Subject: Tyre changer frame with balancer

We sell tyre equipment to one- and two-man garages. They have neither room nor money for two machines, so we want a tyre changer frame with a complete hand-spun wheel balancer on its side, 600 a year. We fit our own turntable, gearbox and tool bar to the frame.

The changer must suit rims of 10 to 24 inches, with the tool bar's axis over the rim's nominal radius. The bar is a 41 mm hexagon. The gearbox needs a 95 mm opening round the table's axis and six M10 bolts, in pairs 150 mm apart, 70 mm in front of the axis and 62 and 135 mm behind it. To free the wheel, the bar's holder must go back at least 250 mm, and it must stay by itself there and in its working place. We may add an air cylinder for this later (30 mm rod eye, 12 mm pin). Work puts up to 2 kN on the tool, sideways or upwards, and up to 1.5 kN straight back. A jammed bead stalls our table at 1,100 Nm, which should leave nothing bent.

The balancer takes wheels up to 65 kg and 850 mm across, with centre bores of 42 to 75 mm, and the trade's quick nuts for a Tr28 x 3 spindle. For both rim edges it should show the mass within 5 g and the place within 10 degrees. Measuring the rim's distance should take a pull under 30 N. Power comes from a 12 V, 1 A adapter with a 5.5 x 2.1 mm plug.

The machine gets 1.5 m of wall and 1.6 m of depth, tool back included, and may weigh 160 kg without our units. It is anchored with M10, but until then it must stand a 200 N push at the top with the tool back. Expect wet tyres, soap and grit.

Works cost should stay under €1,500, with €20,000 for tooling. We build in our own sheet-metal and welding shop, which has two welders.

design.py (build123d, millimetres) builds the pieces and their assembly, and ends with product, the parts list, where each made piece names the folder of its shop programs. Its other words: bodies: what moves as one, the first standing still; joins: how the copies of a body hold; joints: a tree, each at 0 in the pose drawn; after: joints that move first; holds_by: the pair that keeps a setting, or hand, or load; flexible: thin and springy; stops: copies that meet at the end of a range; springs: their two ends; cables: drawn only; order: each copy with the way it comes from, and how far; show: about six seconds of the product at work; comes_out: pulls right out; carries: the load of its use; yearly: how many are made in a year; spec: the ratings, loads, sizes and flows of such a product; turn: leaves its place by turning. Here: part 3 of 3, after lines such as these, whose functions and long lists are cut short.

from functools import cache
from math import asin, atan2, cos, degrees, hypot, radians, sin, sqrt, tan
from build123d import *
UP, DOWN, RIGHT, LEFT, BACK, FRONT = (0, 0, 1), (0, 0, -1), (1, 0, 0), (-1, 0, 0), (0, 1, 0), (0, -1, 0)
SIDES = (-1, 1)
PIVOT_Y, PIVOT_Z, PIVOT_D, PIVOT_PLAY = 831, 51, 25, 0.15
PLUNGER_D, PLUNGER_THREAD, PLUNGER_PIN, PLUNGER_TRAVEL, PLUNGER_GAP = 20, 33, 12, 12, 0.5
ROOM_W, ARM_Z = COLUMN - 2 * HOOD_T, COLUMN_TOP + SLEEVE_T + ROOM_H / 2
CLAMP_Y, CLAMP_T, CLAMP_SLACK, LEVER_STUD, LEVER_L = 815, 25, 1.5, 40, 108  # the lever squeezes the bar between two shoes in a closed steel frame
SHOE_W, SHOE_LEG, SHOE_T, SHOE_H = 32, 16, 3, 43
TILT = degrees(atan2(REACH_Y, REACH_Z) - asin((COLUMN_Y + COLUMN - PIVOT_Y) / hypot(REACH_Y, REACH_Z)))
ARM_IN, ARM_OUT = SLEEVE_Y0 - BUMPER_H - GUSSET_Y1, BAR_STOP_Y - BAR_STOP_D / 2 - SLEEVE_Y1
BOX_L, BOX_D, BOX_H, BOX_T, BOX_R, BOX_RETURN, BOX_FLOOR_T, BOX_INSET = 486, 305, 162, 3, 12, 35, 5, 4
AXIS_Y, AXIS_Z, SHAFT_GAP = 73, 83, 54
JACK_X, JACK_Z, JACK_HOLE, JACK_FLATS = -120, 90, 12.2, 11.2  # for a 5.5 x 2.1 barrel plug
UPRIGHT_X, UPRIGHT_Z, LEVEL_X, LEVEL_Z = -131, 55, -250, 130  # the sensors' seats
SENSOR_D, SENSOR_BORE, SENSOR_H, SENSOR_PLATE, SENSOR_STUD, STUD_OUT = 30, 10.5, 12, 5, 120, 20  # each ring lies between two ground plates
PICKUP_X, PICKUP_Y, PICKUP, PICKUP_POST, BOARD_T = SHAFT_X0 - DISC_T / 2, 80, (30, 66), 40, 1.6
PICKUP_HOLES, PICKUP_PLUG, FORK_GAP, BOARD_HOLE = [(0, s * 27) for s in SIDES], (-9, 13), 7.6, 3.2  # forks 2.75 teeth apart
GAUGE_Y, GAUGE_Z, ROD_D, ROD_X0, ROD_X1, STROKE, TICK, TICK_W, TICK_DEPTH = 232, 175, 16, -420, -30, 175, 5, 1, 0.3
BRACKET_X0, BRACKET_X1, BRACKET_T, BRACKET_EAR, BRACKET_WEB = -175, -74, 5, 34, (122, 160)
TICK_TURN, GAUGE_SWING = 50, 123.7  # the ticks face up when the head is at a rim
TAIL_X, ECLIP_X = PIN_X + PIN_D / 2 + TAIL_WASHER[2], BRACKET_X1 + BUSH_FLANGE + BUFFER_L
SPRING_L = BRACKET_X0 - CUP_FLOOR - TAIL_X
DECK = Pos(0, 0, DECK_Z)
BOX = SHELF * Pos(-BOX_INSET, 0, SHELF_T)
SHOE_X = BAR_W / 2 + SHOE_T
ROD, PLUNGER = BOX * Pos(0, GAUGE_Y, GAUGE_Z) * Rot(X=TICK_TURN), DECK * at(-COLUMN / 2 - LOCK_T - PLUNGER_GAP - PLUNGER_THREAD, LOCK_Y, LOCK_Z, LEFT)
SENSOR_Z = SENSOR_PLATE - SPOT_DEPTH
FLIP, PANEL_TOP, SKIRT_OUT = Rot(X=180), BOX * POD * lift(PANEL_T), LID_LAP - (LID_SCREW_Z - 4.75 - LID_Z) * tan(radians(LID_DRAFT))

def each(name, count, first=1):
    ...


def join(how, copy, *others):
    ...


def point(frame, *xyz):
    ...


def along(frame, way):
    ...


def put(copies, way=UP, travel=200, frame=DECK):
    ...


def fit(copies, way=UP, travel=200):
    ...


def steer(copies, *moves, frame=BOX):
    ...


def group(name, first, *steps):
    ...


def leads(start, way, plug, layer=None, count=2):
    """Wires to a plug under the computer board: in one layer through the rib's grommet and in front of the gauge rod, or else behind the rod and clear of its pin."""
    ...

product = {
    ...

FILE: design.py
    "joins": [
        *join("weld", "Cabinet wall-1", "Cabinet top-1", "Cabinet floor-1"),  # all welds are MIG, stitched on sheet
        *join("weld", "Cabinet web-1", "Cabinet wall-1", "Cabinet top-1", "Cabinet floor-1"), *join("weld", "Cheek-1", "Lock post-1"),
        *join("weld", "Foot plate-1", *each("Cheek", 2), "Back stop-1"), *join("weld", "Back stop-1", *each("Cheek", 2)),
        *join("weld", "Column-1", *each("Ear", 2), *each("Lug", 2), "Knee-1", "Sleeve floor-1", "Lock plate-1"),
        *join("weld", "Sleeve floor-1", "Knee-1", *each("Bulkhead", 2), "Clamp post-1", "Hood-1"),
        *join("weld", "Arm bar-1", "Socket-1", *each("Gusset", 2)), *join("weld", "Socket-1", *each("Gusset", 2), *each("Hex guide", 2)),
        *join("weld", "Shelf-1", *each("Shelf block", 3)),
        *join("weld", "Mounting base-1", *each("Rib", 2), *each("Seat block", 2), "Chassis wall-1", "Chassis back-1"),  # from inside, so that the underside stays flat
        *join("weld", "Rib-1", *each("Channel", 2)), *join("weld", "Rib-2", *each("Channel", 2)), *join("weld", "Chassis wall-1", *each("Rib", 2)),
        *join("weld", "Chassis back-1", "Chassis wall-1", "Gauge bracket-1", "Gauge rail-1"),
        *join("weld", "Housing-1", "Support-1", "Spine-1"),
        *join("press", "Shaft-1", *each("Inner ring", 2)), *join("press", "Flange-1", "Shaft-1", "Spindle-1"), *join("snap", "Housing-1", "Circlip-1"),
        *join("press", "Gauge rod-1", "Gauge pin-1"), *join("snap", "Gauge rod-1", "Gauge clip-1"),
        *join("snap", "Gauge bracket-1", "Gauge bush-1", "Stop bush-1"), *join("press", "Gauge bush-1", "Buffer spring-1"), *join("snap", "Rib-2", "Grommet-1"),
        *join("crimp", "Cabinet wall-1", *each("Rivet nut", 4)), *join("crimp", "Chassis wall-1", *each("Rivet nut", 6, 5)), *join("crimp", "Chassis back-1", *each("Rivet nut", 8, 7)),
        *join("press", "Backing plate-1", *each("Standoff", 6), *each("Panel stud", 2)),  # standoffs and studs are self-clinching
        *join("glue", "Window-1", "Backing plate-1", "Keypad-1"),
        *join("rests", "Lid-1", "Small cone-1", "Middle cone-1", "Large cone-1"), *join("rests", "Hanger-2", "Quick nut-1"), *join("rests", "Hanger-3", "Spacer-1"),
        *join("rests", "Pad-1", "Levelling bolt-1"), *join("rests", "Pad-2", "Levelling bolt-2"),
    ],

    "joints": [
        {"name": "lock", "type": "slide", "on": "frame", "moves": "plunger", "at": point(PLUNGER, 0, 0, 0), "axis": LEFT, "range": [0, PLUNGER_TRAVEL]},
        {"name": "tilt", "type": "hinge", "on": "frame", "moves": "column", "at": point(DECK, 0, PIVOT_Y, PIVOT_Z), "axis": LEFT, "range": [0, TILT],
         "after": {"lock": PLUNGER_TRAVEL}, "holds_by": ["Friction washer-1", "Cheek-1"]},
        {"name": "clamp", "type": "screw", "on": "column", "moves": "lever", "at": point(DECK, -SHOE_X, CLAMP_Y, ARM_Z), "axis": LEFT, "pitch": 1.75, "range": [0, 17 * 360], "comes_out": True},
        {"name": "reach", "type": "slide", "on": "column", "moves": "arm", "at": point(DECK, 0, CLAMP_Y, ARM_Z), "axis": FRONT, "range": [-ARM_IN, ARM_OUT],
         "after": {"clamp": 180}, "holds_by": ["Clamp shoe-1", "Arm bar-1"]},
        {"name": "spin", "type": "hinge", "on": "frame", "moves": "rotor", "at": point(BOX, 0, AXIS_Y, AXIS_Z), "axis": along(BOX, RIGHT)},
        {"name": "gauge", "type": "turn-slide", "on": "frame", "moves": "gauge", "at": point(BOX, BRACKET_X1, GAUGE_Y, GAUGE_Z), "axis": along(BOX, RIGHT),
         "range": {"slide": [0, STROKE], "turn": [-GAUGE_SWING, 0]}, "holds_by": "hand"},
    ],

    "stops": [
        {"joint": "tilt", "at": 0, "between": ["Column-1", "Foot plate-1"]}, {"joint": "tilt", "at": TILT, "between": ["Column-1", "Back stop-1"]},
        {"joint": "reach", "at": -ARM_IN, "between": ["Gusset-1", "Bumper rubber-1"]}, {"joint": "reach", "at": ARM_OUT, "between": ["Arm stop-1", "Rear guide-1"]},
        {"joint": "gauge.slide", "at": 0, "between": ["Gauge clip-1", "Buffer spring-1"]}, {"joint": "gauge.slide", "at": STROKE, "between": ["Gauge washer-1", "Stop bush-1"]},
        {"joint": "gauge.turn", "at": 0, "between": ["Gauge pin-1", "Gauge rail-1"]}, {"joint": "gauge.turn", "at": -GAUGE_SWING, "between": ["Gauge handle-1", "Lid-1"]},
    ],
    "springs": [{"copy": "Gauge spring-1", "from": ["gauge", point(BOX, TAIL_X, GAUGE_Y, GAUGE_Z)], "to": ["frame", point(BOX, TAIL_X + SPRING_L, GAUGE_Y, GAUGE_Z)]}],
    "cables": [  # each set ends in a crimped plug, which is no piece here
        *leads(Pos(JACK_X, BOX_D - 18, JACK_Z + 2) * Rot(Y=-90), FRONT, "supply"),
        *leads(Pos(UPRIGHT_X, AXIS_Y + SENSOR_D / 2, UPRIGHT_Z + SENSOR_Z + SENSOR_H / 2), BACK, "upright", -1),
        *leads(Pos(LEVEL_X + SENSOR_Z + SENSOR_H / 2, AXIS_Y + SENSOR_D / 2, LEVEL_Z), BACK, "level", 1),
        *leads(Pos(PICKUP_X + PICKUP_PLUG[0], PICKUP_Y + PICKUP_PLUG[1], BOX_FLOOR_T + PICKUP_POST + BOARD_T) * Rot(Z=90), UP, "pickup", 0, 4),
    ],
    "order": [
        {"put": ["Cabinet wall-1"]}, put("Cabinet top-1"), put("Cabinet web-1", DOWN, 400), put("Cabinet floor-1", DOWN),
        put(each("Rivet nut", 4), LEFT), *[put([f"Foot stud-{k}", f"Foot rubber-{k}"], DOWN) for k in range(1, 5)],
        steer(each("Foot nut", 2), (0, 0, 40), (-450, 0, 0), frame=DECK), put("Foot nut-3", UP, 40), steer("Foot nut-4", (0, 0, 40), (0, -50, 0), (-450, 0, 0), frame=DECK),
        group("foot", "Foot plate-1", put(each("Cheek", 2)), put("Back stop-1"), put("Lock post-1")), put("@foot"), put(each("Column screw", 4), UP, 350),
        *[steer([f"{name}-{k}", f"{name}-{k + 2}"], (0, 0, -60), (0, dy, 0), (-450, 0, 0), frame=DECK) for name in ("Column washer", "Column nut") for k, dy in ((1, 50), (2, -50))],
        group("column", "Column-1", put("Ear-1", LEFT), put("Ear-2", RIGHT), put(each("Lug", 2), FRONT), put("Lock plate-1", LEFT), put("Sleeve floor-1"), put("Knee-1", FRONT),
              put([*each("Bulkhead", 2), "Clamp post-1"]), put("Hood-1"),
              *[steer(f"Clamp shoe-{k}", (-s * SHOE_LEG, 0, 0), (0, 200, 0), frame=DECK) for k, s in enumerate(SIDES, 1)], put("Front guide-1", FRONT), put("Rear guide-1", BACK),
              put(each("Guide washer", 2), FRONT), put(each("Guide screw", 2), FRONT), put(each("Guide stud", 4), BACK), put(each("Guide washer", 6, 3), BACK), put(each("Guide nut", 4), BACK),
              put(["Bumper stud-1", "Bumper rubber-1"], FRONT)),
        put("@column", UP, 350), put(each("Friction washer", 2), FRONT, 250), put("Disc spring-1", LEFT), put("Disc spring-2", LEFT), put("Brake shim-1", LEFT),
        put("Disc spring-3", RIGHT), put("Disc spring-4", RIGHT), put("Brake shim-2", RIGHT),
        put("Trunnion-1", LEFT), put("Trunnion-2", RIGHT), put("Pivot bolt-1", LEFT), put("Pivot bolt-2", RIGHT), put("Plunger nut-1", LEFT), put(["Plunger body-1", "Plunger pin-1"], LEFT),
        group("arm", "Socket-1", put("Hex guide-1", DOWN), put("Hex guide-2"), put("Arm bar-1", BACK), put(each("Gusset", 2), DOWN)),
        put("@arm", FRONT, 600), put("Arm stop-1", DOWN, 40), put("Clamp lever-1", LEFT),
        group("shelf", "Shelf-1", fit(each("Shelf block", 3), DOWN), fit("Leg-1", RIGHT), fit("Leg bolt-1", FRONT), fit("Leg bolt-2", RIGHT), fit("Leg bolt-3", BACK),
              fit(each("Levelling bolt", 2), UP, 50), fit(each("Levelling nut", 2), DOWN, 30), fit(each("Hanger", 3), LEFT, 30), fit(each("Hanger screw", 3), RIGHT)),
        put("@shelf"), put(each("Pad", 2), DOWN),
        put(each("Shelf washer", 2)), put(each("Shelf bolt", 2)), steer(each("Shelf nut", 2), (0, 0, -60), (-450, 0, 0), frame=DECK), put("Side cover-1", LEFT), put(each("Cover screw", 4), LEFT),
        group("shaft", "Shaft-1", fit(["Outer ring-1", "Inner ring-1"], LEFT, 60), fit(["Outer ring-2", "Inner ring-2"], RIGHT)),
        group("housing", "Housing-1", fit("Support-1", DOWN), fit("Spine-1"), fit("@shaft", RIGHT, 300), fit("Wave washer-1", RIGHT, 100), fit("Circlip-1", RIGHT, 100),
              fit("Toothed wheel-1", LEFT), fit(each("Wheel screw", 2), LEFT)),
        group("chassis", "Mounting base-1", fit(each("Seat block", 2)), fit(each("Rib", 2)), fit(each("Channel", 2)), fit("Chassis wall-1"), fit("Chassis back-1", BACK), fit(["Gauge bracket-1", "Gauge rail-1"]),
              fit("Rivet nut-5", FRONT), fit("Rivet nut-6", LEFT, 20), fit(each("Rivet nut", 8, 7), BACK), fit("Grommet-1", BACK, 30),
              fit(each("Board post", 2)), fit("Position board-1"), fit(each("Pickup screw", 2)), fit(["Supply socket-1", "Supply contacts-1"], BACK), fit("Supply socket nut-1", FRONT, 30),
              fit("@housing"), fit(each("Support screw", 2)),
              *[steer(copy, (0, 0, 1), (0, 32, 0), (0, 0, 200)) for copy in ("Sensor plate-1", "Sensor-1", "Sensor plate-2", "Sensor nut-1")], steer("Sensor nut-5", (0, 32, 0), (0, 0, 200)),
              fit("Sensor stud-1"), fit("Sensor washer-1", DOWN), fit("Sensor nut-2", DOWN),
              *[steer(copy, (1, 0, 0), (0, 0, 200)) for copy in ("Sensor plate-3", "Sensor-2", "Sensor plate-4", "Sensor nut-3")], fit("Sensor nut-6"),
              fit("Sensor stud-2", LEFT, 150), fit("Sensor washer-2", LEFT, 50), fit("Sensor nut-4", LEFT, 50),
              fit("Shaft cover-1", RIGHT), fit(each("Shaft cover screw", 2), RIGHT), steer(each("Shaft cover nut", 2), (-10, 0, 0), (0, 0, 200)),
              fit("Gauge bush-1", RIGHT), fit("Buffer spring-1", RIGHT), fit("Stop bush-1", LEFT, 100), fit("Gauge spring-1", LEFT, 70), fit("Gauge rod-1", RIGHT, 450),
              fit("Gauge clip-1", FRONT, 30), fit("Gauge washer-1", LEFT, 30), put("Gauge pin-1", UP, 100, ROD)),
        fit("@chassis"), steer(each("Fixing washer", 2), (60, 0, 0)), steer(each("Fixing bolt", 2), (0, 0, 26), (60, 0, 0)), fit("Fixing washer-3"), fit("Fixing bolt-3"), fit(each("Fixing nut", 3), DOWN, 30),
        group("panel", "Backing plate-1", *[put(copies, way, 50, PANEL_TOP) for copies, way in (
            (each("Standoff", 6) + each("Panel stud", 2), UP), ("Window-1", UP), ("Keypad-1", UP), ("Computer board-1", DOWN), (each("Board screw", 6), DOWN))]),
        group("lid", "Lid-1", put("@panel", UP, 50, PANEL_TOP), put(each("Panel nut", 2), DOWN, 15, PANEL_TOP)),
        fit("@lid"), fit("Lid screw-1", FRONT), fit("Lid screw-2", LEFT, 20), fit(each("Lid screw", 4, 3), BACK),
        group("handle", "Gauge handle-1", fit("Gauge head-1", DOWN), fit("Head nut-1", RIGHT), fit("Head screw-1", DOWN)), fit("@handle", RIGHT, 60), fit("Handle washer-1", RIGHT), fit("Gauge screw-1", RIGHT),
        fit("Flange-1", RIGHT), fit("Spindle-1", RIGHT), fit("Draw screw-1", RIGHT, 300),
        fit(["Small cone-1", "Middle cone-1", "Large cone-1"]), fit(["Quick nut-1", "Spacer-1"], LEFT, 100),
    ],
    "show": [
        {"move": {"clamp": 180}, "seconds": 0.4}, {"move": {"reach": 150}, "seconds": 0.8}, {"move": {"clamp": 0}, "seconds": 0.4},
        {"move": {"lock": PLUNGER_TRAVEL}, "seconds": 0.3}, {"move": {"tilt": TILT}, "seconds": 1},
        {"move": {"gauge.slide": 160, "gauge.turn": -45}, "seconds": 0.8}, {"move": {"gauge.slide": 0, "gauge.turn": 0}, "seconds": 0.6},
        {"move": {"spin": 1080}, "seconds": 1.5, "steady": True}, {"light": True, "seconds": 0.8},
    ],
    "carries": [{"on": ["Spindle-1"], "newtons": 640}],
    "spec": {"volts": 12, "watts": 12, "size": [1316, 1096, 1195], "grams": 143000},
}
